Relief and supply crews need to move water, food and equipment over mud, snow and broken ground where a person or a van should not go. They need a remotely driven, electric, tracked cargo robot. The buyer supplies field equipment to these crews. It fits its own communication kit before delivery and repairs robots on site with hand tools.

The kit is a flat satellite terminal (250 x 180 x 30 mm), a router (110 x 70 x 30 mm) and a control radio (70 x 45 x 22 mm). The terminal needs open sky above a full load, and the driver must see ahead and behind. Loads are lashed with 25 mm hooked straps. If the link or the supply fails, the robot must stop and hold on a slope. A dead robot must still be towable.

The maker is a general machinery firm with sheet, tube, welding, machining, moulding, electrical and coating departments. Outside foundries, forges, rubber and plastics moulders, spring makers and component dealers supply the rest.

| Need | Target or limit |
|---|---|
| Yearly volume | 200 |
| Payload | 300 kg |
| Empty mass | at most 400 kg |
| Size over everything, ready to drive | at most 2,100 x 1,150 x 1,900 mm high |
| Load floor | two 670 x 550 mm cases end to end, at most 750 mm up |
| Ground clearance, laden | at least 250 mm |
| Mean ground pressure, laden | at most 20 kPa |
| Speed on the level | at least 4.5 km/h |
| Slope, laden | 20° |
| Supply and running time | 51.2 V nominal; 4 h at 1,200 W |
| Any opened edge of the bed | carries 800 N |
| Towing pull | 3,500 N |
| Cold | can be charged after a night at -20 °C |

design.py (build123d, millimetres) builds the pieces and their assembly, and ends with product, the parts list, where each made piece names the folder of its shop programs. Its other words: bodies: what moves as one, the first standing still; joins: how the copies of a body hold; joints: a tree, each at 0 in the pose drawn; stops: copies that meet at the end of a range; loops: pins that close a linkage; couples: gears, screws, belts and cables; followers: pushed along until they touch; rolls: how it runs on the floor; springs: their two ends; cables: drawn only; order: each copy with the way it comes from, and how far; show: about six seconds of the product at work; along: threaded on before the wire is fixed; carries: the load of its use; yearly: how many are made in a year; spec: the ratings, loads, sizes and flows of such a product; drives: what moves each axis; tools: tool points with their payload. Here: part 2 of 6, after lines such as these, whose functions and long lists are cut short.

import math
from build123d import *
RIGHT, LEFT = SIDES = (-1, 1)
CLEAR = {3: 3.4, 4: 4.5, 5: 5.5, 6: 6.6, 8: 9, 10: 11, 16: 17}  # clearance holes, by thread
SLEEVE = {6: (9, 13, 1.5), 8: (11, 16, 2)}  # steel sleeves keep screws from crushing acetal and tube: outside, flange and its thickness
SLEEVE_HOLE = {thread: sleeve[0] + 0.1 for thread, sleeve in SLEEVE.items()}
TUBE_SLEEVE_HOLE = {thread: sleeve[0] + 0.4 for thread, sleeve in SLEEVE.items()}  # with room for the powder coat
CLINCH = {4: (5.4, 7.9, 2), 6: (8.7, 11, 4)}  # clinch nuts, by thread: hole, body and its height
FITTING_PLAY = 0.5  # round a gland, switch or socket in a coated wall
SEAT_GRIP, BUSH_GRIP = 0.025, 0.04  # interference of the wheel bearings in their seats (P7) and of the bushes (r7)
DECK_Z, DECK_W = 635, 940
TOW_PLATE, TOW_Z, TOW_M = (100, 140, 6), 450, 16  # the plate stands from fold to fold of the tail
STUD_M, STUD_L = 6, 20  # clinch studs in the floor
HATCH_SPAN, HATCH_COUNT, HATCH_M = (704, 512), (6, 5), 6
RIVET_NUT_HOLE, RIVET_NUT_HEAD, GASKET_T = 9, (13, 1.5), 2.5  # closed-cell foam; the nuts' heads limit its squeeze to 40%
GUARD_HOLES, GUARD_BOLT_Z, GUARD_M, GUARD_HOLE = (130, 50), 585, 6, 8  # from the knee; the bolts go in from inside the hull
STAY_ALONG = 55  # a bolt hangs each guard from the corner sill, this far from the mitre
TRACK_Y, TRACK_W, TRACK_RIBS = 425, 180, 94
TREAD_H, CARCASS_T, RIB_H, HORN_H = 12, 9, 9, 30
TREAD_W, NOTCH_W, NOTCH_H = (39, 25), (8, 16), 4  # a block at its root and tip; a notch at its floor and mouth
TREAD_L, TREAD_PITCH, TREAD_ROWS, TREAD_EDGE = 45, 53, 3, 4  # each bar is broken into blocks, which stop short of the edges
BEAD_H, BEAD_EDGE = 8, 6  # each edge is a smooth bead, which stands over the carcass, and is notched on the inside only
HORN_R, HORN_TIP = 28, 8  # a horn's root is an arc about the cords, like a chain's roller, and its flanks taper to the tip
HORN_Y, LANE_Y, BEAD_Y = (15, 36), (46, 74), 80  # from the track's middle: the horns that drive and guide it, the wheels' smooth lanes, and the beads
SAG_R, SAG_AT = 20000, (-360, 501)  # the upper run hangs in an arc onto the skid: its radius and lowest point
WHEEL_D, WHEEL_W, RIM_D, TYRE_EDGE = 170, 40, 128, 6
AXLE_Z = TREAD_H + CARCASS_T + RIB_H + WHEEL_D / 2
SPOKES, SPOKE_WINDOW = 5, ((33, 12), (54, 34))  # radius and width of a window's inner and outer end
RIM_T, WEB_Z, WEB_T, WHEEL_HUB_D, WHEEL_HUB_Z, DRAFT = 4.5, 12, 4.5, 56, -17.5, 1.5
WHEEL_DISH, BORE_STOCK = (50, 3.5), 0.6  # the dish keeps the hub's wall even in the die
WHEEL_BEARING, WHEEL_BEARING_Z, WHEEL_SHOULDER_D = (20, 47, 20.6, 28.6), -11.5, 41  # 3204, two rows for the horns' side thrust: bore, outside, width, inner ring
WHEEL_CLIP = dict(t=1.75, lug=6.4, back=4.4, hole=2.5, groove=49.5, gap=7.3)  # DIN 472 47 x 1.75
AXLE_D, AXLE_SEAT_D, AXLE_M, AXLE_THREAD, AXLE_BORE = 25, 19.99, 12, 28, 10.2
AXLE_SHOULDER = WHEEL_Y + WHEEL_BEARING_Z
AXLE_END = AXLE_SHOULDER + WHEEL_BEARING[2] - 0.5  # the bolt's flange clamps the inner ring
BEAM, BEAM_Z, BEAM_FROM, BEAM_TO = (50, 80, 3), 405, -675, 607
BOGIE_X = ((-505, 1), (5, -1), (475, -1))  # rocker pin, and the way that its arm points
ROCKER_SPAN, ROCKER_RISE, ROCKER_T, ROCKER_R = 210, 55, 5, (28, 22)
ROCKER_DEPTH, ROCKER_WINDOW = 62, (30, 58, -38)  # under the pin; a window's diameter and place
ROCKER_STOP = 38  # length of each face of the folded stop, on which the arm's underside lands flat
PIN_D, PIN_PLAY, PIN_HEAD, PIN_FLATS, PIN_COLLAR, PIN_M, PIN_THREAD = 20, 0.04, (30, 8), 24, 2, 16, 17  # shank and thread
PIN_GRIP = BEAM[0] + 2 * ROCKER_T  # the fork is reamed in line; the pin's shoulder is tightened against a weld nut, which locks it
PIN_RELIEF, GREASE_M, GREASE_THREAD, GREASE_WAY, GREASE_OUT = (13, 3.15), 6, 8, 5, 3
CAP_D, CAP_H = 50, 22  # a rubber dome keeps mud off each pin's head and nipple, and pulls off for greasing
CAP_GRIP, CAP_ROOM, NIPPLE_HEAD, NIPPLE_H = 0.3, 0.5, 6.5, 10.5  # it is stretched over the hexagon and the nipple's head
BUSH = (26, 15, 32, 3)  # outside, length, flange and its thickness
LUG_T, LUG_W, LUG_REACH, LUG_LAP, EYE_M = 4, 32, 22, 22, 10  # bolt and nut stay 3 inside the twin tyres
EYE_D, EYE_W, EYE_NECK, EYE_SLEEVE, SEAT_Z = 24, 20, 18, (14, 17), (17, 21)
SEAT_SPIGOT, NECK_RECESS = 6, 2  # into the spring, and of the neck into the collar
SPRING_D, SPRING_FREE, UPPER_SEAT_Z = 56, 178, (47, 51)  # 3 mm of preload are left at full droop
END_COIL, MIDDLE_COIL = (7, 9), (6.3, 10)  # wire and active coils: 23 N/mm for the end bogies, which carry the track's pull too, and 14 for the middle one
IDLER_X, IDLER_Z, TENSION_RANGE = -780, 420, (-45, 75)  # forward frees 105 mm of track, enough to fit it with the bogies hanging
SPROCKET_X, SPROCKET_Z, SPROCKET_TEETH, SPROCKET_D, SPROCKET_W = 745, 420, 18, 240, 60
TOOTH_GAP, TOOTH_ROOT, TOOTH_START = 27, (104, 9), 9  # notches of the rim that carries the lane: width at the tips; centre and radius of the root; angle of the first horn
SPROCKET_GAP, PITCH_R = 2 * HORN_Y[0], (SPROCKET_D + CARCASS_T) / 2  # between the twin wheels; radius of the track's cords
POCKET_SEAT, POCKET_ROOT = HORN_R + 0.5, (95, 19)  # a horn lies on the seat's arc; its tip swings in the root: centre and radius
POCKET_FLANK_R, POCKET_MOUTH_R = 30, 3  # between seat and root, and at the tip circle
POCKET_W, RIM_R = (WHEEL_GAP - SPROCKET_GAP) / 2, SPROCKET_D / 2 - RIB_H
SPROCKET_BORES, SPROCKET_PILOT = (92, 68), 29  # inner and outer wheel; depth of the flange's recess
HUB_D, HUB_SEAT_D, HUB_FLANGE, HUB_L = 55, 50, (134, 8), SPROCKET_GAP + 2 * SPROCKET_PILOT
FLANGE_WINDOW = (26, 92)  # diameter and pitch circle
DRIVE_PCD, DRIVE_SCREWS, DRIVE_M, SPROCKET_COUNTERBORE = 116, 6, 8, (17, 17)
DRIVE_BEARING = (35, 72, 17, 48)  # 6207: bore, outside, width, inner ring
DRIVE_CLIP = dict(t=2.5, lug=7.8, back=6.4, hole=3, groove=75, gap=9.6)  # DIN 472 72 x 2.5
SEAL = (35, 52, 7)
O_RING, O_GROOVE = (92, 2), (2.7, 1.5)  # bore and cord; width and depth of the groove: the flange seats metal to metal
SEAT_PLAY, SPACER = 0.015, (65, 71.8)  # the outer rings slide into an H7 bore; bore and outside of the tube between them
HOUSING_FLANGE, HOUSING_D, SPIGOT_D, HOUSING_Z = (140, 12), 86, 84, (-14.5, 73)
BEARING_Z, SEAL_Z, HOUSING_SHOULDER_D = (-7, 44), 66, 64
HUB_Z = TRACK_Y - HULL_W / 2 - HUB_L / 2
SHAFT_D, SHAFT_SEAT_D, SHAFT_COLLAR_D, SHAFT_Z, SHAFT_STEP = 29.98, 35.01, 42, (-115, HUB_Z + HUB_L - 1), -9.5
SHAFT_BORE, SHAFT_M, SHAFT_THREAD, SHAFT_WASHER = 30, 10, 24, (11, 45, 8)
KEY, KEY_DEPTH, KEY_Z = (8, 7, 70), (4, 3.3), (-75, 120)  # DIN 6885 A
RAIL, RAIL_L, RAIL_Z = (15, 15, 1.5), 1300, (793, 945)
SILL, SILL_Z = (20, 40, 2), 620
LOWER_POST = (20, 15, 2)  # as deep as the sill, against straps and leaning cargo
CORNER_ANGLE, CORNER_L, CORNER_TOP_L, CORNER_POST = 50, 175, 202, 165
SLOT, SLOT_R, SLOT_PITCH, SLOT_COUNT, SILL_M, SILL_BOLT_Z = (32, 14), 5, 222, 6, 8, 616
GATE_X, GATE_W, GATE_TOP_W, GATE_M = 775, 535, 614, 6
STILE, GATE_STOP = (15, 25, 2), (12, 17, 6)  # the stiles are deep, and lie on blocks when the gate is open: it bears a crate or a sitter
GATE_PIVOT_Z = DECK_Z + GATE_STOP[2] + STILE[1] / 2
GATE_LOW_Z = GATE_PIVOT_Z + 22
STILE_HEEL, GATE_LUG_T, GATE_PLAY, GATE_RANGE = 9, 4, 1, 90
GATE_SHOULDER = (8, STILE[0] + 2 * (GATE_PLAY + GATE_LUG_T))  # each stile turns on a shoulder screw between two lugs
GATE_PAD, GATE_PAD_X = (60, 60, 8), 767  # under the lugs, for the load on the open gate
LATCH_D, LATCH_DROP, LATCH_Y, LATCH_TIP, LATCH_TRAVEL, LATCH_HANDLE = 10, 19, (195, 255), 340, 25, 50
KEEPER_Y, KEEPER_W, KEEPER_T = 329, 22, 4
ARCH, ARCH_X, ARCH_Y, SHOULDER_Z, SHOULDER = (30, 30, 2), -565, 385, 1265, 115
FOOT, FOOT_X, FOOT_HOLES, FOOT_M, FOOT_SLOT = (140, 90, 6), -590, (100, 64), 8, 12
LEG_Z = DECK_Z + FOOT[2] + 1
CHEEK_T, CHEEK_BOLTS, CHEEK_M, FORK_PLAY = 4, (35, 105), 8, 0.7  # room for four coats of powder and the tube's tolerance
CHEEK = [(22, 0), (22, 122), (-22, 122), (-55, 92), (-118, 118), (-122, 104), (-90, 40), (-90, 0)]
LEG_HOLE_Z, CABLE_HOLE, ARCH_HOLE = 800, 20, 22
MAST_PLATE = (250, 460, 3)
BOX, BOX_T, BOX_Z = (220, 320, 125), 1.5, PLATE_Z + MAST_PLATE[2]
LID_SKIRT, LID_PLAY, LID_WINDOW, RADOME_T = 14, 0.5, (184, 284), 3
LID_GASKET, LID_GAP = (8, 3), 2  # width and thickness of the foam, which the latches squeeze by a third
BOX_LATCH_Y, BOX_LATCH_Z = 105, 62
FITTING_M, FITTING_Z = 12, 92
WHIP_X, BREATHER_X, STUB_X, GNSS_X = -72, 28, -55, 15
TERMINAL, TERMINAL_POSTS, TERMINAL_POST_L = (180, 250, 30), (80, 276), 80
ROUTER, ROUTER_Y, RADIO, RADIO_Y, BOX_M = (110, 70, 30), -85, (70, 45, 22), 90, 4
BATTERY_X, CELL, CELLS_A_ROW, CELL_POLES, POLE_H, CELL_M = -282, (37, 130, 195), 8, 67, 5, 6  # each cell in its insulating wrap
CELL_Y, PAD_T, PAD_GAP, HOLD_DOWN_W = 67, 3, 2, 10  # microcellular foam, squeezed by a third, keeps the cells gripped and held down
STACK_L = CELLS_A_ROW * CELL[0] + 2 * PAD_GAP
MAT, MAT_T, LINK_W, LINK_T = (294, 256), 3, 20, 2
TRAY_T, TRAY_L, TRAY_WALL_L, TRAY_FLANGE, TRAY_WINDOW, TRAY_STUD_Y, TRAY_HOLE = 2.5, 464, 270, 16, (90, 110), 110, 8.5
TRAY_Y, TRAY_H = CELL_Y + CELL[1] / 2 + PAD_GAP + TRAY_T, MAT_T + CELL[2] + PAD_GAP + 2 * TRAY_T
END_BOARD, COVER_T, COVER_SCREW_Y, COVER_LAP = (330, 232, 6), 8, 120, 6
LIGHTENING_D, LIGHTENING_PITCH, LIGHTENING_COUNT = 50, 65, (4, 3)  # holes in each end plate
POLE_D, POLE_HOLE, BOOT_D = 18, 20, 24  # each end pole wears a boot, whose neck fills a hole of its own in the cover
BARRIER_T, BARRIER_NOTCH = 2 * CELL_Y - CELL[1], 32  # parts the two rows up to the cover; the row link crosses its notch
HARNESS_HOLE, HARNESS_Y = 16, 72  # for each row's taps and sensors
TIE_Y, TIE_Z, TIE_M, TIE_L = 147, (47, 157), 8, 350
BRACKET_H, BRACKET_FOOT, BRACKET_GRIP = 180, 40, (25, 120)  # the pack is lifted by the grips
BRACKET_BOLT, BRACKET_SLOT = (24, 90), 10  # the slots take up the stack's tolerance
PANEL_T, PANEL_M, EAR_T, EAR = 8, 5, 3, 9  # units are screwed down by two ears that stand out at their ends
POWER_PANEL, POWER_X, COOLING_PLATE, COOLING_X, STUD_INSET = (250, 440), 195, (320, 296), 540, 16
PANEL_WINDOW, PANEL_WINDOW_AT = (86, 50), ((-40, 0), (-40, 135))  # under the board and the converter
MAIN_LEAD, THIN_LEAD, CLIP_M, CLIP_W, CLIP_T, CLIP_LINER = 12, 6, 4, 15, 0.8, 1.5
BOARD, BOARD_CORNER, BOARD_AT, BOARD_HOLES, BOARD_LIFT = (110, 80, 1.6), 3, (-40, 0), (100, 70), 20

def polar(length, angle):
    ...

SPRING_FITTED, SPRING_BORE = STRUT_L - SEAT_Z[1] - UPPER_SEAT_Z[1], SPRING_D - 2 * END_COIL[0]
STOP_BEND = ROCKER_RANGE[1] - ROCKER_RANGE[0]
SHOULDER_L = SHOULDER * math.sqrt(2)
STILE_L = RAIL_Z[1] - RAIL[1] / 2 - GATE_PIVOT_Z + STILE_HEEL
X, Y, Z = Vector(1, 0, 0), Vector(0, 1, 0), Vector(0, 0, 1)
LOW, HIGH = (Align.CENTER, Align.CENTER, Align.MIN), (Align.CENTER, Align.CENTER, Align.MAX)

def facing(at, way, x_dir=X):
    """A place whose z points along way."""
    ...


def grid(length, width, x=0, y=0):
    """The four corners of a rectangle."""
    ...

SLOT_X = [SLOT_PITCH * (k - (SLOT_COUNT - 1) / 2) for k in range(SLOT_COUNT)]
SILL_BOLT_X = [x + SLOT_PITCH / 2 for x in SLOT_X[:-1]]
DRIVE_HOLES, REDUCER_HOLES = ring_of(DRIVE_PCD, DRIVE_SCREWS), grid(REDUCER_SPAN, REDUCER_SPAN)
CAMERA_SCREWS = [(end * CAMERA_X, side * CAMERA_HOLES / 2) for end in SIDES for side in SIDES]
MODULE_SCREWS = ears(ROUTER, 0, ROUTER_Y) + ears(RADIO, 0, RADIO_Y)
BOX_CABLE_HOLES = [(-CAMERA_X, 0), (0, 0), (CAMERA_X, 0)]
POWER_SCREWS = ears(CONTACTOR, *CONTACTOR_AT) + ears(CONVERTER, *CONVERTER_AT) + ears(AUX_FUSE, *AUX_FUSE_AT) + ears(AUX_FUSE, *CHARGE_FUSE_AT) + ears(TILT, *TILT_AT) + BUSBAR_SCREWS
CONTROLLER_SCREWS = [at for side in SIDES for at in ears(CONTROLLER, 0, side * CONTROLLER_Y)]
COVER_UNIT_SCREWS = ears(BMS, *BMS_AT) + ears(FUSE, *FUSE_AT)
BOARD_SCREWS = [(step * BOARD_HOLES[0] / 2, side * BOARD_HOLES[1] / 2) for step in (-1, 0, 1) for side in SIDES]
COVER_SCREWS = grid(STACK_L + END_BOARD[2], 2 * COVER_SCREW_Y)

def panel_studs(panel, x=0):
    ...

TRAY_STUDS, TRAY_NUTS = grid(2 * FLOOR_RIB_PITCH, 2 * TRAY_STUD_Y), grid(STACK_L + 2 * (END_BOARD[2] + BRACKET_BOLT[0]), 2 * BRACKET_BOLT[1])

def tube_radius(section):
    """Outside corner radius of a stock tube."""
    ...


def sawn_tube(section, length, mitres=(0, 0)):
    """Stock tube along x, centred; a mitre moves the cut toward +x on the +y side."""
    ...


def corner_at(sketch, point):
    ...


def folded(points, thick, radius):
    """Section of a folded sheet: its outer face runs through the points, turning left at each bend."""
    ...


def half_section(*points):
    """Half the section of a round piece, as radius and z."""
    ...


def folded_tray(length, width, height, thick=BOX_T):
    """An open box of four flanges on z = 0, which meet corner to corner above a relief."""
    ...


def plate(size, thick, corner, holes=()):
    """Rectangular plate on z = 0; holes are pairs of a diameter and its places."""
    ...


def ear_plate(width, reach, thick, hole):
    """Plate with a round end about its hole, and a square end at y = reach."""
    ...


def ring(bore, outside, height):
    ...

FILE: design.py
def make_rocker_plate():
    axles = [(end * ROCKER_SPAN / 2, -ROCKER_RISE) for end in SIDES]
    reach = math.hypot(ROCKER_SPAN / 2, ROCKER_RISE)
    normal = math.degrees(math.acos((ROCKER_R[0] - ROCKER_R[1]) / reach) - math.atan2(ROCKER_RISE, ROCKER_SPAN / 2))
    foot = Vector(axles[1])
    with BuildPart() as rocker:
        with BuildSketch():
            with BuildLine():
                top = CenterArc((0, 0), ROCKER_R[0], normal, 90 - normal)
                end = CenterArc(foot, ROCKER_R[1], -90, 90 + normal)
                Line(top @ 0, end @ 1)
                Line(end @ 0, (0, -ROCKER_DEPTH))
                mirror(about=Plane.YZ)
            make_face()
            Circle(PIN_D / 2, mode=Mode.SUBTRACT)
            with Locations(*[(way * ROCKER_WINDOW[1], ROCKER_WINDOW[2]) for way in SIDES]):
                Circle(ROCKER_WINDOW[0] / 2, mode=Mode.SUBTRACT)
            with Locations(*axles):
                Circle(AXLE_D / 2 + 0.15, mode=Mode.SUBTRACT)
        extrude(amount=ROCKER_T)
    return rocker.part


def make_rocker_stop():
    """The ridge between its two faces is the origin."""
    with BuildPart() as stop:
        extrude(Plane.XZ * folded([(-ROCKER_STOP, 0), (0, 0), polar(ROCKER_STOP, STOP_BEND)], ROCKER_T, ROCKER_T), BEAM[0] / 2, both=True)
    return stop.part


AXLE_OUTLINE = [(AXLE_SEAT_D / 2 - 0.8, AXLE_END), (AXLE_SEAT_D / 2, AXLE_END - 0.8), (AXLE_SEAT_D / 2, AXLE_SHOULDER), (AXLE_D / 2 - 0.3, AXLE_SHOULDER), (AXLE_D / 2, AXLE_SHOULDER - 0.3)]


def make_wheel_axle():
    with BuildPart() as axle:
        revolve(half_section((0, 0), (0, AXLE_END), *AXLE_OUTLINE, (AXLE_D / 2, 0)), Axis.Z)  # seat for a 3204 bearing
        with Locations((0, 0, AXLE_END)):
            CounterBoreHole(AXLE_BORE / 2, AXLE_M / 2, AXLE_THREAD)
        mirror(about=Plane.XY)
    return axle.part


PIN_R, PIN_TIP = (PIN_D - PIN_PLAY) / 2, -PIN_GRIP - PIN_THREAD
GREASE_Z = -PIN_GRIP / 2


def make_pivot_pin():
    """The head's underside is z = 0. Grease goes in at the head and comes out between the bushes."""
    head, high = PIN_HEAD[0] / 2, PIN_HEAD[1]
    with BuildPart() as pin:
        revolve(half_section((0, PIN_COLLAR), (head, PIN_COLLAR), (head, 0), (PIN_R, 0), (PIN_R, 0.5 - PIN_GRIP), (PIN_R - 0.5, -PIN_GRIP),
                             (PIN_RELIEF[0] / 2, -PIN_GRIP), (PIN_RELIEF[0] / 2, -PIN_GRIP - PIN_RELIEF[1]), (PIN_M / 2, -PIN_GRIP - PIN_RELIEF[1]),
                             (PIN_M / 2, PIN_TIP + 1.5), (PIN_M / 2 - 1.5, PIN_TIP), (0, PIN_TIP)), Axis.Z)
        add(hexagon(PIN_FLATS, high - PIN_COLLAR, PIN_COLLAR))
        with Locations((0, 0, high)):
            CounterBoreHole(GREASE_WAY / 2, GREASE_M / 2, GREASE_THREAD, high - GREASE_Z + 3)
        with BuildSketch(Plane.YZ), Locations((0, GREASE_Z)):
            Circle(GREASE_OUT / 2)
        extrude(amount=PIN_D, mode=Mode.SUBTRACT)
    return pin.part


def pivot_dome():
    ball = (CAP_D**2 / 4 + CAP_H**2) / (2 * CAP_H)
    with BuildPart() as dome:
        with Locations((0, 0, CAP_H - ball)):
            Sphere(ball)
        split(bisect_by=Plane.XY)
    return dome.part


def make_pivot_cap():
    """Its rim is z = 0, like the underside of the pin's head."""
    top = PIN_HEAD[1]
    with BuildPart() as cap:
        add(pivot_dome())
        Cylinder(PIN_HEAD[0] / 2 + CAP_ROOM, PIN_COLLAR + CAP_ROOM, align=LOW, mode=Mode.SUBTRACT)
        add(hexagon(PIN_FLATS - CAP_GRIP, top + CAP_ROOM), mode=Mode.SUBTRACT)
        with Locations((0, 0, top)):
            Cone(NIPPLE_HEAD, (NIPPLE_HEAD - CAP_GRIP) / 2, NIPPLE_HEAD, align=LOW, mode=Mode.SUBTRACT)
            Cylinder((NIPPLE_HEAD - CAP_GRIP) / 2, NIPPLE_H + CAP_ROOM, align=LOW, mode=Mode.SUBTRACT)
    return cap.part


def make_strut_spring():
    return ring(SPRING_BORE, SPRING_D, SPRING_FITTED)


def make_middle_spring():
    return ring(SPRING_BORE, SPRING_BORE + 2 * MIDDLE_COIL[0], SPRING_FITTED)


# Wheels

def drafted(radius, height):
    return radius - abs(height) * math.tan(math.radians(DRAFT))


def rim_outside():
    """The rim's bonding face, from the inner to the outer side; the die parts at the web's back."""
    return [(drafted(RIM_D / 2, z - WEB_Z), z) for z in (-WHEEL_W / 2, WEB_Z, WHEEL_W / 2)]


def wheel_casting():
    """The wheel centre as it leaves the die, with a cored bore. +z is the side that shows."""
    half, face, inside = WHEEL_W / 2, WEB_Z + WEB_T, RIM_D / 2 - RIM_T
    core, mouth = WHEEL_BEARING[1] / 2 - BORE_STOCK, WHEEL_SHOULDER_D / 2 - BORE_STOCK
    seat, dish, floor = WHEEL_BEARING_Z + WHEEL_BEARING[2] - BORE_STOCK, WHEEL_DISH[0] / 2, face - WHEEL_DISH[1]
    (near, narrow), (far, wide) = SPOKE_WINDOW
    with BuildPart() as centre:
        revolve(half_section(*rim_outside(), (inside, half), (inside - 1.5, face + 1.5), (inside - 3.5, face), (dish + 2, face), (dish - 1.5, floor), (mouth + 0.1, floor), (mouth, WEB_Z),
                             (mouth + 0.1, seat + 0.3), (mouth + 0.4, seat), (core - 1.6, seat), (drafted(core, seat - 1 - WHEEL_HUB_Z), seat - 1), (core, WHEEL_HUB_Z), (WHEEL_HUB_D / 2, WHEEL_HUB_Z), (WHEEL_HUB_D / 2 + 0.6, WEB_Z - 2), (WHEEL_HUB_D / 2 + 2.6, WEB_Z),
                             (inside - 1.8, WEB_Z), (inside + 0.2, WEB_Z - 2), (inside + 1.1, -half)), Axis.Z)
        with BuildSketch(Plane.XY.offset(WEB_Z)) as windows:
            with PolarLocations(0, SPOKES):
                Polygon((near, -narrow / 2), (far - 2, -wide / 2), (far - 2, wide / 2), (near, narrow / 2), align=None)
            fillet(windows.vertices(), 5)
        extrude(amount=WEB_T, taper=-3, mode=Mode.SUBTRACT)
    return centre.part


WHEEL_GROOVE, WHEEL_SHOULDER_Z = (WHEEL_BEARING_Z - 2, WHEEL_BEARING_Z), WHEEL_BEARING_Z + WHEEL_BEARING[2]
WHEEL_SEAT_R = (WHEEL_BEARING[1] - SEAT_GRIP) / 2
WHEEL_SEAT = [(WHEEL_SEAT_R + 0.8, WHEEL_HUB_Z), (WHEEL_SEAT_R, WHEEL_HUB_Z + 0.8), (WHEEL_SEAT_R, WHEEL_SHOULDER_Z),
              (WHEEL_SHOULDER_D / 2, WHEEL_SHOULDER_Z), (WHEEL_SHOULDER_D / 2, WEB_Z + WEB_T)]


def make_wheel_centre():
    with BuildPart() as centre:
        add(wheel_casting())
        revolve(half_section((0, WHEEL_HUB_Z), *WHEEL_SEAT, (0, WEB_Z + WEB_T)), Axis.Z, mode=Mode.SUBTRACT)  # seat for a 3204 bearing
        with Locations((0, 0, WHEEL_GROOVE[0])):
            Cylinder(WHEEL_CLIP["groove"] / 2, WHEEL_GROOVE[1] - WHEEL_GROOVE[0], align=LOW, mode=Mode.SUBTRACT)
    return centre.part


def make_tyre():
    with BuildPart() as tyre:
        revolve(half_section(*rim_outside(), (WHEEL_D / 2, WHEEL_W / 2), (WHEEL_D / 2, -WHEEL_W / 2)), Axis.Z)
        fillet(tyre.edges().filter_by(GeomType.CIRCLE).group_by(SortBy.RADIUS)[-1], TYRE_EDGE)
    return tyre.part


# Drive

SEAT_R, SEAT_END = (DRIVE_BEARING[1] + SEAT_PLAY) / 2, BEARING_Z[1] + DRIVE_BEARING[2]
DRIVE_GROOVE = (BEARING_Z[0] - 2.65, BEARING_Z[0])
SPIGOT_R, SEAL_R, SEAL_FLOOR, FLANGE_TOP = SPIGOT_D / 2 - 0.02, SEAL[1] / 2, SEAL_Z - 0.5, HOUSING_FLANGE[1]
O_GROOVE_D = [sum(O_RING) + way * O_GROOVE[0] for way in SIDES]
HOUSING_SPIGOT = [(SPIGOT_R - 0.8, HOUSING_Z[0]), (SPIGOT_R, HOUSING_Z[0] + 0.8), (SPIGOT_R, 0), (HOUSING_FLANGE[0] / 2, 0)]
HOUSING_BARREL = [(HOUSING_D / 2 - 2, HOUSING_Z[1]), (HOUSING_D / 2, HOUSING_Z[1] - 2), (HOUSING_D / 2, FLANGE_TOP), (HOUSING_FLANGE[0] / 2, FLANGE_TOP)]
HOUSING_MOUTH = [(SEAL_R + 0.5, HOUSING_Z[1]), (SEAL_R, HOUSING_Z[1] - 0.5), (SEAL_R, SEAL_FLOOR), (SEAL_R - 3, SEAL_FLOOR)]
HOUSING_SEATS = [(SEAT_R + 0.8, HOUSING_Z[0]), (SEAT_R, HOUSING_Z[0] + 0.8), (SEAT_R, SEAT_END),
                 (HOUSING_SHOULDER_D / 2, SEAT_END), (HOUSING_SHOULDER_D / 2, SEAT_END + 1.5)]


def make_bearing_housing():
    """Two 6207 bearings go in from the hull's side, the seal from the sprocket's."""
    with BuildPart() as housing:
        revolve(half_section(*HOUSING_SPIGOT, *HOUSING_BARREL[::-1], *HOUSING_MOUTH, (SEAL_R - 3, SEAT_END + 1.5), *HOUSING_SEATS[::-1]), Axis.Z)
        with Locations((0, 0, DRIVE_GROOVE[0])):
            Cylinder(DRIVE_CLIP["groove"] / 2, DRIVE_GROOVE[1] - DRIVE_GROOVE[0], align=LOW, mode=Mode.SUBTRACT)
        add(ring(*O_GROOVE_D, O_GROOVE[1]), mode=Mode.SUBTRACT)
        with Locations(*DRIVE_HOLES):
            Hole(CLEAR[DRIVE_M] / 2)
    return housing.part


def make_o_ring():
    with BuildPart() as seal:
        Torus(sum(O_RING) / 2, O_RING[1] / 2)
    return seal.part


COLLAR_Z = (BEARING_Z[0] + DRIVE_BEARING[2], BEARING_Z[1])
SPACER_L = COLLAR_Z[1] - COLLAR_Z[0] - 0.1


def make_bearing_spacer():
    """Takes the push on the near outer ring to the far one, past the balls."""
    return ring(*SPACER, SPACER_L)


def shaft_half(end, step, collar):
    """Outline from one end of the drive shaft up to its collar."""
    way = math.copysign(1, collar - end)
    return [(SHAFT_D / 2 - 1, end), (SHAFT_D / 2, end + way), (SHAFT_D / 2, step), (SHAFT_SEAT_D / 2 - 0.6, step), (SHAFT_SEAT_D / 2, step + 1.6 * way),
            (SHAFT_SEAT_D / 2, collar), (SHAFT_COLLAR_D / 2, collar)]


SHAFT_INNER, SHAFT_OUTER = shaft_half(SHAFT_Z[0], SHAFT_STEP, COLLAR_Z[0]), shaft_half(SHAFT_Z[1], HUB_Z, COLLAR_Z[1])


def make_drive_shaft():
    with BuildPart() as shaft:
        revolve(half_section((0, SHAFT_Z[0]), *SHAFT_INNER, *SHAFT_OUTER[::-1], (0, SHAFT_Z[1])), Axis.Z)
        with BuildSketch(Plane.YZ.offset(SHAFT_BORE / 2 - KEY_DEPTH[0])), Locations(*[(0, z) for z in KEY_Z]):
            SlotOverall(KEY[2], KEY[0], rotation=90)  # for DIN 6885 keys
        extrude(amount=KEY[1], mode=Mode.SUBTRACT)
        with Locations((0, 0, SHAFT_Z[1])):
            Hole(SHAFT_M / 2, SHAFT_THREAD)
    return shaft.part


def keyed_bore(bore, width, depth):
    with BuildSketch() as hole:
        Circle(bore / 2)
        Rectangle(bore / 2 + depth, width, align=(Align.MIN, Align.CENTER))
    return hole.sketch


HUB_OUTLINE = [(HUB_SEAT_D / 2 - 0.5, HUB_L / 2), (HUB_SEAT_D / 2, HUB_L / 2 - 0.5), (HUB_SEAT_D / 2, HUB_L / 2 - HUB_FLANGE[1]), (HUB_D / 2, HUB_L / 2 - HUB_FLANGE[1])]


def make_sprocket_hub():
    with BuildPart() as hub:
        revolve(half_section((SHAFT_BORE / 2, 0), (SHAFT_BORE / 2, HUB_L / 2 - 0.5), (SHAFT_BORE / 2 + 0.5, HUB_L / 2), *HUB_OUTLINE, (HUB_D / 2, 0)), Axis.Z)
        mirror(about=Plane.XY)
        extrude(keyed_bore(SHAFT_BORE, KEY[0], KEY_DEPTH[1]), HUB_L, both=True, mode=Mode.SUBTRACT)
    return hub.part


def make_hub_flange():
    with BuildPart() as flange:
        add(ring(HUB_SEAT_D + 0.3, *HUB_FLANGE))
        with Locations(*DRIVE_HOLES):
            Hole(DRIVE_M / 2)
        with PolarLocations(FLANGE_WINDOW[1] / 2, DRIVE_SCREWS, 180 / DRIVE_SCREWS):
            Hole(FLANGE_WINDOW[0] / 2)
    return flange.part


SPROCKET_RECESS = HUB_FLANGE[0] + 0.3
TOOTH_CORNER = Vector(math.sqrt(SPROCKET_D**2 - TOOTH_GAP**2) / 2 - TOOTH_ROOT[0], TOOTH_GAP / 2)  # a flank's points count from the root's centre
TOOTH_FOOT = polar(TOOTH_ROOT[1], math.degrees(math.atan2(TOOTH_CORNER.Y, TOOTH_CORNER.X) + math.acos(TOOTH_ROOT[1] / TOOTH_CORNER.length)))
TOOTH_MOUTH = TOOTH_FOOT + (TOOTH_CORNER - TOOTH_FOOT) * 1.5


def pocket_ring():
    """Each pocket is a seat about the cords' pitch point, which a horn enters without rubbing, and a root that clears its tip."""
    count = SPROCKET_TEETH // 2
    with BuildSketch() as outline:
        Circle(SPROCKET_D / 2)
        for centre, radius in ((PITCH_R, POCKET_SEAT), POCKET_ROOT):
            with PolarLocations(centre, count):
                Circle(radius, mode=Mode.SUBTRACT)
        fillet(outline.vertices().filter_by(lambda v: POCKET_ROOT[0] < Vector(v).length < RIM_R), POCKET_FLANK_R)
        fillet(outline.vertices().filter_by(lambda v: Vector(v).length > SPROCKET_D / 2 - 0.01), POCKET_MOUTH_R)
    return outline.sketch

def sprocket_wheel(bore):
    """z = 0 is the side that faces the other wheel; a recess centres it on the hub's flange. Pockets drive the horns, and the notched rim beside them carries the lane."""
    (centre, root), foot, mouth = TOOTH_ROOT, TOOTH_FOOT, TOOTH_MOUTH
    with BuildPart() as wheel:
        extrude(pocket_ring(), POCKET_W)
        with BuildSketch(Plane.XY.offset(POCKET_W)):
            Circle(RIM_R)
            with PolarLocations(centre, SPROCKET_TEETH, 180 / SPROCKET_TEETH):
                Circle(root, mode=Mode.SUBTRACT)
                Polygon((foot.X, -foot.Y), (mouth.X, -mouth.Y), mouth, foot, align=None, mode=Mode.SUBTRACT)
        extrude(amount=SPROCKET_W - POCKET_W)
        Hole(bore / 2)
        Cylinder(SPROCKET_RECESS / 2, SPROCKET_PILOT, align=LOW, mode=Mode.SUBTRACT)
        with Locations(*[(x, y, SPROCKET_W) for x, y in DRIVE_HOLES]):
            CounterBoreHole(SLEEVE_HOLE[DRIVE_M] / 2, SPROCKET_COUNTERBORE[0] / 2, SPROCKET_COUNTERBORE[1])
    return wheel.part


def make_inner_sprocket():
    return sprocket_wheel(SPROCKET_BORES[0])


def make_outer_sprocket():
    return sprocket_wheel(SPROCKET_BORES[1])


def make_shaft_washer():
    return ring(*SHAFT_WASHER)


# Rails and gates

MITRE = CORNER_ANGLE / 2
GATE_RAIL_L = GATE_W - STILE[0]
GATE_POST_L = RAIL_Z[1] - GATE_LOW_Z - RAIL[1]
GATE_HALF_L = (GATE_RAIL_L - RAIL[0]) / 2
GATE_HOLE = GATE_SHOULDER[0] + 0.5
STILE_HOLES = ((STILE_HEEL - STILE_L / 2, GATE_HOLE), (STILE_L / 2 + RAIL[1] / 2 - LATCH_DROP, LATCH_D + 1))


def make_sill():
    """+y is the outer side, with the slots for strap hooks."""
    with BuildPart() as sill:
        add(sawn_tube(SILL, RAIL_L, (-MITRE, MITRE)))
        with BuildSketch(Plane.XZ), Locations(*[(x, 0) for x in SLOT_X]):
            RectangleRounded(*SLOT, SLOT_R)
        extrude(amount=-SILL[0], mode=Mode.SUBTRACT)
        with Locations(*[facing((x, SILL[0] / 2, SILL_BOLT_Z - SILL_Z), Y) for x in SILL_BOLT_X]):
            CounterBoreHole(CLEAR[SILL_M] / 2, TUBE_SLEEVE_HOLE[SILL_M] / 2, SILL[0] / 2, SILL[0])
    return sill.part


def make_corner_sill():
    with BuildPart() as sill:
        add(sawn_tube(SILL, CORNER_L, (-MITRE, 0)))
        with Locations((STAY_ALONG - CORNER_L / 2, 0)):
            Hole(TUBE_SLEEVE_HOLE[GUARD_M] / 2)
    return sill.part


def make_side_rail():
    return sawn_tube(RAIL, RAIL_L, (-MITRE, MITRE))


def make_corner_rail():
    return sawn_tube(RAIL, CORNER_L, (-MITRE, 0))


def make_corner_top_rail():
    return sawn_tube(RAIL, CORNER_TOP_L, (-MITRE, 0))


def make_lower_post():
    return sawn_tube(LOWER_POST, RAIL_Z[0] - RAIL[1] / 2 - SILL_Z - SILL[1] / 2)


def make_upper_post():
    return sawn_tube(RAIL, RAIL_Z[1] - RAIL_Z[0] - RAIL[1])


def make_latch_keeper():
    return ear_plate(KEEPER_W, LATCH_DROP - RAIL[1] / 2, KEEPER_T, LATCH_D + 2.5)  # the play lets two weldments meet


def make_gate_top_rail():
    return sawn_tube(RAIL, GATE_TOP_W)


def make_gate_low_rail():
    return sawn_tube(RAIL, GATE_RAIL_L)


def make_gate_mid_rail():
    return sawn_tube(RAIL, GATE_HALF_L)


def make_gate_post():
    return sawn_tube(RAIL, GATE_POST_L)


def make_gate_stile():
    with BuildPart() as stile:
        add(sawn_tube(STILE, STILE_L))
        with BuildSketch(Plane.XZ):
            for x, diameter in STILE_HOLES:
                with Locations((x, 0)):
                    Circle(diameter / 2)
        extrude(amount=STILE[0], both=True, mode=Mode.SUBTRACT)
    return stile.part


def make_gate_lug():
    """The gate's low rail meets the inner lug's finger when shut, and passes over its toe when open."""
    half, foot, eye, toe = RAIL[0] / 2, DECK_Z - GATE_PIVOT_Z, 12, -10
    with BuildPart() as lug:
        with BuildSketch() as outline:
            Polygon((-22, foot), (24, foot), (24, toe), (eye, toe), (eye, 0), (-half, 0), (-half, 28), (-16, 28), (-22, 10), align=None)
            Circle(eye)
            fillet([corner_at(outline, at) for at in ((eye, toe), (-half, math.sqrt(eye**2 - half**2)))], 1)
            Circle(GATE_HOLE / 2, mode=Mode.SUBTRACT)
        extrude(amount=GATE_LUG_T)
    return lug.part


def make_gate_stop():
    return plate(GATE_STOP, GATE_STOP[2], 1)


def make_gate_pad():
    return plate(GATE_PAD, GATE_PAD[2], 2)


# Arch and radio box

LEG_L, ARCH_TOP_L = SHOULDER_Z - LEG_Z, 2 * (ARCH_Y - SHOULDER)
LEG_BOLT_X = [DECK_Z + FOOT[2] + z - LEG_Z - LEG_L / 2 for z in CHEEK_BOLTS]
LEG_HOLE_X = LEG_HOLE_Z - LEG_Z - LEG_L / 2


def arch_leg():
    with BuildPart() as leg:
        add(sawn_tube(ARCH, LEG_L, (0, 22.5)))
        with BuildSketch(Plane.XZ), Locations(*[(x, 0) for x in LEG_BOLT_X]):
            Circle(TUBE_SLEEVE_HOLE[CHEEK_M] / 2)
        extrude(amount=ARCH[0], both=True, mode=Mode.SUBTRACT)
    return leg.part


def make_left_leg():
    return arch_leg()


def make_right_leg():
    with BuildPart() as leg:
        add(arch_leg())
        with BuildSketch(), Locations((LEG_HOLE_X, 0)):
            Circle(CABLE_HOLE / 2)
        extrude(amount=ARCH[1], mode=Mode.SUBTRACT)
    return leg.part


def make_arch_shoulder():
    return sawn_tube(ARCH, SHOULDER_L, (-22.5, 22.5))


def make_arch_top():
    with BuildPart() as top:
        add(sawn_tube(ARCH, ARCH_TOP_L, (-22.5, 22.5)))
        with BuildSketch(Plane.XZ):
            Circle(ARCH_HOLE / 2)
        extrude(amount=-ARCH[0], mode=Mode.SUBTRACT)
    return top.part


def make_arch_foot():
    """Slotted across, for the width of the welded arch."""
    with BuildPart() as foot:
        add(plate(FOOT, FOOT[2], 8))
        with BuildSketch(), Locations(*grid(*FOOT_HOLES)):
            SlotOverall(FOOT_SLOT, CLEAR[FOOT_M], rotation=90)
        extrude(amount=FOOT[2], mode=Mode.SUBTRACT)
    return foot.part


def make_arch_cheek():
    with BuildPart() as cheek:
        with BuildSketch() as outline:
            Polygon(*CHEEK, align=None)
            fillet(outline.vertices().filter_by(lambda v: v.Y > 1), 5)
            with Locations(*[(0, z) for z in CHEEK_BOLTS]):
                Circle(CLEAR[CHEEK_M] / 2, mode=Mode.SUBTRACT)
        extrude(amount=CHEEK_T)
    return cheek.part


PLATE_NUTS = MODULE_SCREWS + grid(*TERMINAL_POSTS)


def make_mast_plate():
    return plate(MAST_PLATE, MAST_PLATE[2], 10, [(CABLE_HOLE, BOX_CABLE_HOLES), (CLEAR[BOX_M], CAMERA_SCREWS), (CLINCH[BOX_M][0], PLATE_NUTS)])


def make_radio_box():
    """Its four corner seams and reliefs are TIG welded shut; the beads are left out"""
    with BuildPart() as box:
        add(folded_tray(*BOX))
        with BuildSketch():
            with Locations(*BOX_CABLE_HOLES):
                Circle((CABLE_HOLE + FITTING_PLAY) / 2)
            with Locations(*CAMERA_SCREWS, *PLATE_NUTS):
                Circle(CLEAR[BOX_M] / 2)
        extrude(amount=BOX_T, mode=Mode.SUBTRACT)
        for side, places in ((RIGHT, (WHIP_X, BREATHER_X)), (LEFT, (STUB_X, GNSS_X))):
            with BuildSketch(Plane.XZ), Locations(*[(x, FITTING_Z) for x in places]):
                Circle((FITTING_M + FITTING_PLAY) / 2)
            extrude(amount=-side * BOX[1], mode=Mode.SUBTRACT)
        with BuildSketch(Plane.YZ), Locations(*[(side * BOX_LATCH_Y, BOX_LATCH_Z) for side in SIDES]):
            Circle(CLINCH[BOX_M][0] / 2)
        extrude(amount=BOX[0], both=True, mode=Mode.SUBTRACT)
    return box.part


LID = (BOX[0] + 2 * (BOX_T + LID_PLAY), BOX[1] + 2 * (BOX_T + LID_PLAY), LID_SKIRT)
RADOME_Z = BOX[2] + LID_GAP
LID_Z = BOX_Z + RADOME_Z + RADOME_T + BOX_T


def make_box_lid():
    with BuildPart() as lid:
        add(folded_tray(*LID))
        with BuildSketch():
            RectangleRounded(*LID_WINDOW, 10)
        extrude(amount=BOX_T, mode=Mode.SUBTRACT)
    return lid.part


def make_radome():
    """Glued into the lid with elastic sealant."""
    return plate(BOX, RADOME_T, 4)


def make_lid_gasket():
    width, thick = LID_GASKET
    with BuildPart() as gasket:
        with BuildSketch():
            RectangleRounded(*BOX[:2], 2)
            RectangleRounded(BOX[0] - 2 * width, BOX[1] - 2 * width, 4, mode=Mode.SUBTRACT)
        extrude(amount=thick)
    return gasket.part


# Battery and panels

INNER_POLE, OUTER_POLE = CELL_Y - CELL_POLES / 2, CELL_Y + CELL_POLES / 2
CELL_X = [CELL[0] * (k - (CELLS_A_ROW - 1) / 2) for k in range(CELLS_A_ROW)]


def copper_link(span):
    with BuildPart() as link:
        with BuildSketch():
            SlotCenterToCenter(span, LINK_W)
            with GridLocations(span, 0, 2, 1):
                Circle(CLEAR[CELL_M] / 2, mode=Mode.SUBTRACT)
        extrude(amount=LINK_T)
    return link.part


def make_cell_link():
    return copper_link(CELL[0])


def make_row_link():
    return copper_link(2 * INNER_POLE)


COVER_M, COVER_THREAD = 3, 10
TIES = [(side * TIE_Y, z) for side in SIDES for z in TIE_Z]


def make_end_board():
    with BuildPart() as board:
        add(plate(END_BOARD, END_BOARD[2], 2, [(CLEAR[TIE_M], [(y, z - END_BOARD[1] / 2) for y, z in TIES])]))
        with GridLocations(LIGHTENING_PITCH, LIGHTENING_PITCH, *LIGHTENING_COUNT):
            Hole(LIGHTENING_D / 2)
        with BuildSketch(Plane.XZ.offset(-END_BOARD[1] / 2)), Locations(*[(side * COVER_SCREW_Y, END_BOARD[2] / 2) for side in SIDES]):
            Circle(COVER_M / 2)
        extrude(amount=COVER_THREAD, mode=Mode.SUBTRACT)
    return board.part


def make_battery_bracket():
    """The face on the end board is x = 0; foot and grip point to +x."""
    with BuildPart() as bracket:
        extrude(Plane.XZ * folded([(0, BRACKET_H - 3 * TRAY_T), (0, 0), (BRACKET_FOOT, 0)], TRAY_T, TRAY_T), END_BOARD[0] / 2, both=True)
        extrude(Plane.XZ * folded([(BRACKET_GRIP[0], BRACKET_H), (0, BRACKET_H), (0, BRACKET_H / 2)], TRAY_T, TRAY_T), BRACKET_GRIP[1] / 2, both=True)
        with BuildSketch(Plane.YZ):
            with Locations(*TIES):
                Circle(CLEAR[TIE_M] / 2)
            with Locations((0, sum(TIE_Z) / 2)):
                RectangleRounded(2 * TIE_Y - 70, TIE_Z[1] - TIE_Z[0] - 30, 15)
        extrude(amount=TRAY_T, mode=Mode.SUBTRACT)
        with BuildSketch(), Locations(*[(BRACKET_BOLT[0], side * BRACKET_BOLT[1]) for side in SIDES]):
            SlotCenterToCenter(BRACKET_SLOT, CLEAR[STUD_M])
        extrude(amount=TRAY_T, mode=Mode.SUBTRACT)
    return bracket.part


def make_battery_tray():
    """Its walls stop the cells sideways, and their flanges hold them down by the shoulders."""
    flange = TRAY_Y - TRAY_FLANGE
    section = folded([(-flange, TRAY_H), (-TRAY_Y, TRAY_H), (-TRAY_Y, 0), (TRAY_Y, 0), (TRAY_Y, TRAY_H), (flange, TRAY_H)], TRAY_T, TRAY_T)
    with BuildPart() as tray:
        extrude(Plane.YZ * section, TRAY_WALL_L / 2, both=True)
        add(plate((TRAY_L, 2 * (TRAY_Y - 3 * TRAY_T)), TRAY_T, 6, [(TRAY_HOLE, TRAY_STUDS), (CLINCH[STUD_M][0], TRAY_NUTS)]))
        with BuildSketch(Plane.XZ), Locations((0, TRAY_H / 2)), GridLocations((TRAY_WALL_L + TRAY_WINDOW[0]) / 3, 0, 2, 1):
            RectangleRounded(*TRAY_WINDOW, 15)
        extrude(amount=TRAY_Y, both=True, mode=Mode.SUBTRACT)
    return tray.part


def make_cell_pad():
    return plate((2 * CELL_Y + CELL[1], CELL[2]), PAD_T, 3)


def make_cell_strip():
    return plate((TRAY_WALL_L, HOLD_DOWN_W), PAD_T, 2)


def make_row_barrier():
    """Stands on the heater mat."""
    half, high = MAT[0] / 2, END_BOARD[1] - MAT_T
    with BuildPart() as barrier:
        with BuildSketch() as outline:
            Polygon((-half, 0), (half, 0), (half, CELL[2]), (half - BARRIER_NOTCH, CELL[2]), (half - BARRIER_NOTCH, high), (-half, high), align=None)
            fillet(outline.vertices(), 3)
        extrude(amount=BARRIER_T)
    return barrier.part


def make_battery_cover():
    leads = [(diameter, [(x, side * y) for side in SIDES]) for diameter, x, y in ((POLE_HOLE, CELL_X[0], INNER_POLE), (HARNESS_HOLE, CELL_X[1], HARNESS_Y))]
    return plate((STACK_L + 2 * (END_BOARD[2] + COVER_LAP), END_BOARD[0]), COVER_T, 4, [(CLEAR[COVER_M], COVER_SCREWS), (CLEAR[PANEL_M], COVER_UNIT_SCREWS), *leads])


BOARD_POSTS = [(BOARD_AT[0] + x, BOARD_AT[1] + y) for x, y in BOARD_SCREWS]


def make_power_panel():
    with BuildPart() as panel:
        add(plate(POWER_PANEL, PANEL_T, 8, [(CLEAR[STUD_M], panel_studs(POWER_PANEL)), (PANEL_M, POWER_SCREWS), (3, BOARD_POSTS)]))
        with BuildSketch(), Locations(*PANEL_WINDOW_AT):
            RectangleRounded(*PANEL_WINDOW, 8)
        extrude(amount=PANEL_T, mode=Mode.SUBTRACT)
    return panel.part


def make_cooling_plate():
    """Carries the motor controllers' heat into the hull's floor."""
    return plate(COOLING_PLATE, PANEL_T, 8, [(CLEAR[STUD_M], panel_studs(COOLING_PLATE)), (PANEL_M, CONTROLLER_SCREWS)])


def make_vehicle_board():
    return plate(BOARD, BOARD[2], BOARD_CORNER, [(3.2, BOARD_SCREWS)])


# Standard parts, by thread

PITCH = {3: 0.5, 4: 0.7, 5: 0.8, 6: 1, 8: 1.25, 10: 1.5, 12: 1.75, 16: 2, 24: 3}
FLATS = {4: 7, 5: 8, 6: 10, 8: 13, 10: 16, 16: 24, 24: 36}
HEX_HEAD = {10: 6.4}
NUT_H, THIN_NUT_H = {5: 4.7, 6: 5.2, 16: 14.8, 24: 20}, {24: 12}
LOCK_NUT_H = {5: 6.2, 6: 7, 24: 24}
WELD_NUT = {6: (10, 5), 8: (14, 6.5), 10: (17, 8), 16: (24, 13)}  # DIN 928: flats and height
FLANGE_NUT_H, FLANGE_LOCK_NUT_H = {4: 4.65, 6: 6}, {6: 7.3, 8: 9.4, 16: 18.3}
CAP_HEAD, SUNK_HEAD = {3: (5.5, 2.5), 5: (8.5, 4), 6: (10, 5), 8: (13, 6)}, {6: (13.44, 4)}  # diameter and key
BUTTON_HEAD = {4: (7.6, 2.2, 2.5), 5: (9.5, 2.75, 3), 6: (10.5, 3.3, 4)}  # diameter, height and key
FLANGED = {4: (7, 10, 0.8, 4.2), 6: (10, 14.2, 1.1, 6.6), 8: (13, 17.9, 1.2, 8.1), 10: (15, 22.3, 1.5, 9.2), 12: (16, 26.6, 1.8, 11.5), 16: (24, 34.5, 2.4, 15.4)}  # flats, flange, its edge, bolt head's height
GATE_THREAD = 11
PANEL_NUT = {12: (17, 5), 24: (32, 6)}  # flats and height


def hexagon(flats, height, z=0):
    with BuildPart() as piece:
        with BuildSketch(Plane.XY.offset(z)):
            RegularPolygon(flats / 2, 6, major_radius=False)
        extrude(amount=height)
    return piece.part


def shank(thread, length):
    with BuildPart() as piece:
        Cylinder(thread / 2, length, align=HIGH)
        chamfer(piece.edges().group_by(Axis.Z)[0], min(0.6, 0.12 * thread))
    return piece.part


def flange_head(thread, height):
    flats, flange, edge, _ = FLANGED[thread]
    with BuildPart() as head:
        revolve(half_section((0, 0), (flange / 2, 0), (flange / 2, edge), (0, edge + 0.44 * flange / 2)), Axis.Z)
        add(hexagon(flats, height))
    return head.part


def make_hex_bolt(thread, length):
    with BuildPart() as bolt:
        add([shank(thread, length), hexagon(FLATS[thread], HEX_HEAD[thread])])
    return bolt.part


def make_flange_bolt(thread, length):
    with BuildPart() as bolt:
        add([shank(thread, length), flange_head(thread, FLANGED[thread][3])])
    return bolt.part


def make_cap_screw(thread, length):
    head, key = CAP_HEAD[thread]
    with BuildPart() as screw:
        Cylinder(head / 2, thread, align=LOW)
        add(shank(thread, length))
        add(hexagon(key, thread, 0.45 * thread), mode=Mode.SUBTRACT)
    return screw.part


def make_button_screw(thread, length):
    head, height, key = BUTTON_HEAD[thread]
    with BuildPart() as screw:
        revolve(half_section((0, 0), (head / 2, 0), (head / 2, 0.15 * height), (0.42 * head, 0.5 * height), (0.26 * head, height), (0, height)), Axis.Z)
        add(shank(thread, length))
        add(hexagon(key, height, 0.35 * height), mode=Mode.SUBTRACT)
    return screw.part


def make_sunk_screw(thread, length):
    head, key = SUNK_HEAD[thread]
    with BuildPart() as screw:
        Cone(thread / 2, head / 2, (head - thread) / 2, align=HIGH)
        add(shank(thread, length))
        add(hexagon(key, thread, -0.4 * thread), mode=Mode.SUBTRACT)
    return screw.part


def make_gate_bolt():
    (diameter, length), head, high = GATE_SHOULDER, 13, 5.5
    with BuildPart() as screw:
        Cylinder(head / 2, high, align=LOW)
        Cylinder(diameter / 2, length, align=HIGH)
        add(shank(GATE_M, length + GATE_THREAD))
        add(hexagon(4, high, high - 3.3), mode=Mode.SUBTRACT)
    return screw.part


def make_sleeve(thread, length, flanged=False):
    outside, flange, thick = SLEEVE[thread]
    with BuildPart() as sleeve:
        Cylinder(outside / 2, length, align=HIGH)
        if flanged:
            Cylinder(flange / 2, thick, align=LOW)
        Hole(thread / 2 + 0.2)
    return sleeve.part


def make_spring_pin(diameter, length, wall):
    with BuildPart() as pin:
        Cylinder(diameter / 2, length)
        chamfer(pin.edges().filter_by(GeomType.CIRCLE), wall / 2)
        Hole(diameter / 2 - wall)
        Box(diameter, wall / 2, length, align=(Align.MIN, Align.CENTER, Align.CENTER), mode=Mode.SUBTRACT)
    return pin.part


def hex_nut(thread, flats, height):
    with BuildPart() as nut:
        add(hexagon(flats, height))
        Hole(thread / 2)
    return nut.part


def make_nut(thread):
    return hex_nut(thread, FLATS[thread], NUT_H[thread])


def make_weld_nut(thread):
    flats, height = WELD_NUT[thread]
    return plate((flats, flats), height, 1, [(thread, [(0, 0)])])


def make_panel_nut(thread):
    return hex_nut(thread, *PANEL_NUT[thread])


def make_lock_nut(thread):
    with BuildPart() as nut:
        add(make_nut(thread))
        with Locations((0, 0, NUT_H[thread])):
            Cone(0.47 * FLATS[thread], 0.4 * FLATS[thread], LOCK_NUT_H[thread] - NUT_H[thread], align=LOW)
        Hole(thread / 2)
    return nut.part


def make_flange_nut(thread):
    with BuildPart() as nut:
        add(flange_head(thread, FLANGE_NUT_H[thread]))
        Hole(thread / 2)
    return nut.part


def make_flange_lock_nut(thread):
    """All metal: its crown is squeezed out of round."""
    flats = FLANGED[thread][0]
    with BuildPart() as nut:
        add(flange_head(thread, thread))
        with Locations((0, 0, thread)):
            Cone(0.47 * flats, 0.4 * flats, FLANGE_LOCK_NUT_H[thread] - thread, align=LOW)
        Hole(thread / 2)
    return nut.part


DECK_NUT, BEAM_NUT = (7.5, 19.5, 22), (10, 16.5, 16.5)  # depth at which the thread starts and ends, and the body's length


def make_rivet_nut(neck, thread_end, length):
    """Drawn before it is set, without the collar that folds behind the wall"""
    (head, high), body = RIVET_NUT_HEAD, RIVET_NUT_HOLE - 0.1
    with BuildPart() as nut:
        revolve(half_section((0, high), (head / 2, high), (head / 2, 0), (body / 2, 0), (body / 2, -length), (0, -length)), Axis.Z)
        with Locations((0, 0, high)):
            CounterBoreHole(HATCH_M / 2, 3.6, high + neck, high + thread_end)
    return nut.part


def make_weld_stud(d, length):
    with BuildPart() as stud:
        Cylinder(d / 2, length, align=LOW)
        Cylinder(d / 2 + 0.75, 1, align=LOW)
    return stud.part


def clip_sizes(cable):
    """From the stud to the cable's axis, and that axis's height."""
    return cable / 2 + 10, cable / 2 + CLIP_LINER + CLIP_T


def make_cable_clip(cable):
    """A P-clip with its rubber liner; the stud is the origin, and the cable runs along x."""
    reach, high = clip_sizes(cable)
    with BuildPart() as clip:
        with BuildSketch(Plane.YZ), Locations((-reach, high)):
            Circle(high)
            with Locations((0, -high)):
                Rectangle(reach + CLIP_W / 2, 2 * CLIP_T, align=(Align.MIN, Align.MIN))
            Circle(cable / 2, mode=Mode.SUBTRACT)
        extrude(amount=CLIP_W / 2, both=True)
        Hole(3.2)
    return clip.part


def make_tube_plug(section, head, depth):
    """The tube's end is x = 0; the ribs that grip are drawn as one plain sleeve"""
    wide, high, wall = section
    with BuildPart() as plug:
        with BuildSketch(Plane.YZ):
            RectangleRounded(wide, high, tube_radius(section))
        extrude(amount=head)
        fillet(plug.faces().sort_by(Axis.X)[-1].edges(), 0.4 * head)
        with BuildSketch(Plane.YZ):
            RectangleRounded(wide - 2 * wall, high - 2 * wall, tube_radius(section) - wall)
            Rectangle(wide - 2 * wall - 4, high - 2 * wall - 4, mode=Mode.SUBTRACT)
        extrude(amount=-depth)
    return plug.part


def make_clinch_nut(thread):
    hole, body, high = CLINCH[thread]
    with BuildPart() as nut:
        revolve(half_section((thread / 2, -0.9), (hole / 2, -0.9), (hole / 2, 0), (body / 2, 0), (body / 2, high), (thread / 2, high)), Axis.Z)
    return nut.part


def make_clinch_stud():
    with BuildPart() as stud:
        Cylinder(STUD_M / 2, STUD_L, align=LOW)
        chamfer(stud.edges().group_by(Axis.Z)[-1], 0.6)
    return stud.part


def make_standoff(thread, length, flats):
    with BuildPart() as standoff:
        add([hexagon(flats, length), shank(thread, 2 * thread)], rotation=(0, 0, 30))
        with Locations((0, 0, length)):
            Hole(thread / 2, 2 * thread)
    return standoff.part


def make_eye_bolt():
    with BuildPart() as bolt:
        revolve(half_section((0, 0), (17.5, 0), (17.5, 5.4), (4, 12), (0, 12)), Axis.Z)
        add(shank(TOW_M, 27))
        with Locations(Location((0, 0, 30.5), (90, 0, 0))):
            Torus(24.5, 7)
    return bolt.part


def make_grease_nipple():
    with BuildPart() as nipple:
        revolve(half_section((1.25, -5.5), (2.4, -5.5), (3, -4.9), (3, 3), (2.45, 4.4), (2.45, 5.8), (3.25, 6.8), (3.25, 7.9), (1.6, 10.5), (0, 10.5), (0, 3), (1.25, 3)), Axis.Z)
        add(hex_nut(2.5, 7, 3), rotation=(0, 0, 30))
    return nipple.part


def make_flanged_bush():
    outside, (_, length, flange, thick) = BUSH[0] + BUSH_GRIP, BUSH
    with BuildPart() as bush:
        revolve(half_section((PIN_D / 2, thick - length), (outside / 2, thick - length), (outside / 2, 0), (flange / 2, 0), (flange / 2, thick), (PIN_D / 2, thick)), Axis.Z)
        rims = bush.edges().filter_by(GeomType.CIRCLE).group_by(Axis.Z)
        chamfer(rims[0] + rims[-1], 0.6)
    return bush.part


def make_inner_ring(bearing):
    bore, _, width, middle = bearing
    return ring(bore, middle, width)


def make_outer_ring(bearing):
    """With its balls and seals."""
    _, outside, width, middle = bearing
    with BuildPart() as piece:
        add(ring(middle + 0.1, outside, width))
        chamfer(piece.edges().filter_by(GeomType.CIRCLE).group_by(SortBy.RADIUS)[-1], 0.3)
    return piece.part


def make_circlip(t, lug, back, hole, groove, gap):
    outer = groove / 2
    reach, across = outer - lug + hole, gap / 2 + hole
    turn = math.asin(across / reach)
    with BuildPart() as clip:
        with BuildSketch():
            Circle(outer + back)
            with Locations((0, -0.2 * back)):
                Circle(outer - 0.8 * back, mode=Mode.SUBTRACT)
            with Locations(Rot(0, 0, math.degrees(turn))), Locations((-gap / 4, -outer)):
                Rectangle(2 * hole + gap / 2, 2 * lug)
            mirror(about=Plane.YZ)
            Circle(outer, mode=Mode.INTERSECT)
            Rectangle(gap, 2 * outer, align=(Align.CENTER, Align.MAX), mode=Mode.SUBTRACT)
            with Locations(*[(side * across, -reach * math.cos(turn)) for side in SIDES]):
                Circle(hole / 2, mode=Mode.SUBTRACT)
        extrude(amount=t)
    return clip.part


def make_shaft_seal():
    """The air side is z = 0; a dust lip stands before the sprung lip."""
    r, room, wide = SEAL[0] / 2, (SEAL[1] - SEAL[0]) / 2, SEAL[2]
    case = [(0.93, 0), (1, 0.1), (1, 0.9), (0.93, 1), (0.76, 1), (0.72, 0.95), (0.72, 0.28)]
    lips = [(0.3, 0.28), (0.25, 0.42), (0.4, 0.66), (0.3, 0.95), (0.23, 0.95), (0, 0.72), (0.2, 0.28), (0.2, 0.18), (0, 0.1), (0, 0.04), (0.22, 0)]
    with BuildPart() as seal:
        revolve(half_section(*[(r + a * room, b * wide) for a, b in case], *[(r + a * wide, b * wide) for a, b in lips]), Axis.Z)
    return seal.part


def make_key(key):
    with BuildPart() as piece:
        with BuildSketch():
            SlotOverall(key[2], key[0])
        extrude(amount=key[1])
    return piece.part


# Bought units: track and damper

def track_line(offset):
    """The track's run in x and z, at an offset outward from the faces that the wheels roll on."""
    circles = [(Vector(SPROCKET_X, SPROCKET_Z), RIM_R), (Vector(SAG_AT[0], SAG_AT[1] + SAG_R), -SAG_R), (Vector(IDLER_X, IDLER_Z), WHEEL_D / 2),
               (Vector(BOGIE_X[0][0] - ROCKER_SPAN / 2, AXLE_Z), WHEEL_D / 2), (Vector(BOGIE_X[-1][0] + ROCKER_SPAN / 2, AXLE_Z), WHEEL_D / 2)]
    spans = []
    for (a, ra), (b, rb) in zip(circles, circles[1:] + circles[:1]):
        outward = polar(1, math.degrees(math.atan2((b - a).Y, (b - a).X) + math.asin((ra - rb) / (b - a).length)) - 90)
        spans.append((a + outward * (ra + offset), b + outward * (rb + offset)))
    with BuildLine() as line:
        for before, span, (_, radius) in zip(spans[-1:] + spans, spans, circles):
            RadiusArc(before[1], span[0], -(radius + offset))
            Line(*span)
    return line.wire()

def make_track():
    """Rows of tread blocks between two thick edges; inside, a pair of horns behind each row, and two smooth lanes that the wheels roll on."""
    half = CARCASS_T / 2
    cords = track_line(RIB_H + half)
    first = cords.param_at_point(Vector(SPROCKET_X, SPROCKET_Z) + polar(SPROCKET_D / 2 + half, TOOTH_START))
    places = []
    for k in range(TRACK_RIBS):
        along = (first + k / TRACK_RIBS) % 1
        places.append(Location(Plane(cords @ along, cords % along, (0, 0, 1))))
    inward = math.copysign(1, Face(cords).normal_at().Z)

    def tooth(widths, root, tip):
        with BuildSketch() as outline:
            Polygon((-widths[0] / 2, root * inward), (widths[0] / 2, root * inward), (widths[1] / 2, tip * inward), (-widths[1] / 2, tip * inward), align=None)
        return outline.face() if outline.face().normal_at().Z > 0 else -outline.face()

    def horn():
        tip = Vector(HORN_TIP / 2, half + RIB_H + HORN_H)
        foot = polar(HORN_R, math.degrees(math.atan2(tip.Y, tip.X) - math.acos(HORN_R / tip.length)))
        with BuildSketch() as outline:
            with Locations((0, inward * (half - 2 + foot.Y) / 2)):
                Rectangle(2 * HORN_R, foot.Y - half + 2)
            Circle(HORN_R, mode=Mode.INTERSECT)
            add(tooth((2 * foot.X, HORN_TIP), foot.Y, tip.Y))
        return outline.sketch

    def bands(near, far):
        return Plane.XY.offset(near), Plane.XY.offset(-far)

    def loop(inner, outer):
        with BuildSketch() as outline:
            make_face(track_line(outer).edges())
            make_face(track_line(inner).edges(), mode=Mode.SUBTRACT)
        return outline.sketch

    def rim(part, faces):
        return [edge for face in part.faces().filter_by(Plane.XY).sort_by(Axis.Z)[faces] for edge in face.outer_wire().edges()]

    back = RIB_H + CARCASS_T
    with BuildPart() as blocks:
        extrude(loop(back - 3, back + TREAD_H), TREAD_L / 2, both=True)
        fillet(rim(blocks, slice(None)), TREAD_EDGE)
        with BuildSketch(), Locations(*places[::2]):
            add(tooth(TREAD_W, 4 - half, -half - TREAD_H - 1))
        extrude(amount=TREAD_L, both=True, mode=Mode.INTERSECT)
    with BuildPart() as bead:
        extrude(Pos(0, 0, BEAD_Y) * loop(0, back + BEAD_H), TRACK_W / 2 - BEAD_Y, dir=Z)
        fillet(rim(bead, slice(1, None)), BEAD_EDGE)
        with BuildSketch(), Locations(*places):
            add(tooth(NOTCH_W, half + RIB_H - NOTCH_H, half + RIB_H + 1))
        extrude(amount=TRACK_W, mode=Mode.SUBTRACT)
    with BuildPart() as track:
        extrude(loop(RIB_H, back), BEAD_Y, both=True)
        add([bead.part, bead.part.mirror(Plane.XY)])
        with Locations(*[(0, 0, TREAD_PITCH * (k - (TREAD_ROWS - 1) / 2)) for k in range(TREAD_ROWS)]):
            add(blocks.part)
        with BuildSketch(*bands(*LANE_Y)):
            add(loop(0, RIB_H + half))
        extrude(amount=LANE_Y[1] - LANE_Y[0])
        with BuildSketch(*bands(*HORN_Y)), Locations(*places[::2]):
            add(horn())
        extrude(amount=HORN_Y[1] - HORN_Y[0])
    return track.part


def damper_eye():
    with BuildPart() as eye:
        Cylinder(EYE_D / 2, EYE_W, rotation=(0, 90, 0))
        Cylinder(EYE_NECK / 2, SEAT_Z[0] + NECK_RECESS, align=LOW)
        Cylinder(EYE_SLEEVE[0] / 2 + 0.05, EYE_W, rotation=(0, 90, 0), mode=Mode.SUBTRACT)
    return eye.part


def make_eye_sleeve(fork):
    """The eye turns on its waist; the bolt clamps it between the lugs, whose coat takes up the 0.2 that it is short."""
    waist, outside = EYE_SLEEVE
    with BuildPart() as sleeve:
        Cylinder(waist / 2, fork - 0.2)
        with Locations(Pos(), Rot(180, 0, 0)), Locations((0, 0, EYE_W / 2 + 0.1)):
            Cylinder(outside / 2, (fork - EYE_W) / 2 - 0.2, align=LOW)
        Hole(EYE_M / 2 + 0.05)
    return sleeve.part


BUMP_Z, SPRING_PILOT = SEAT_Z[1] + SEAT_SPIGOT, SPRING_BORE - 1  # body and collar centre the spring
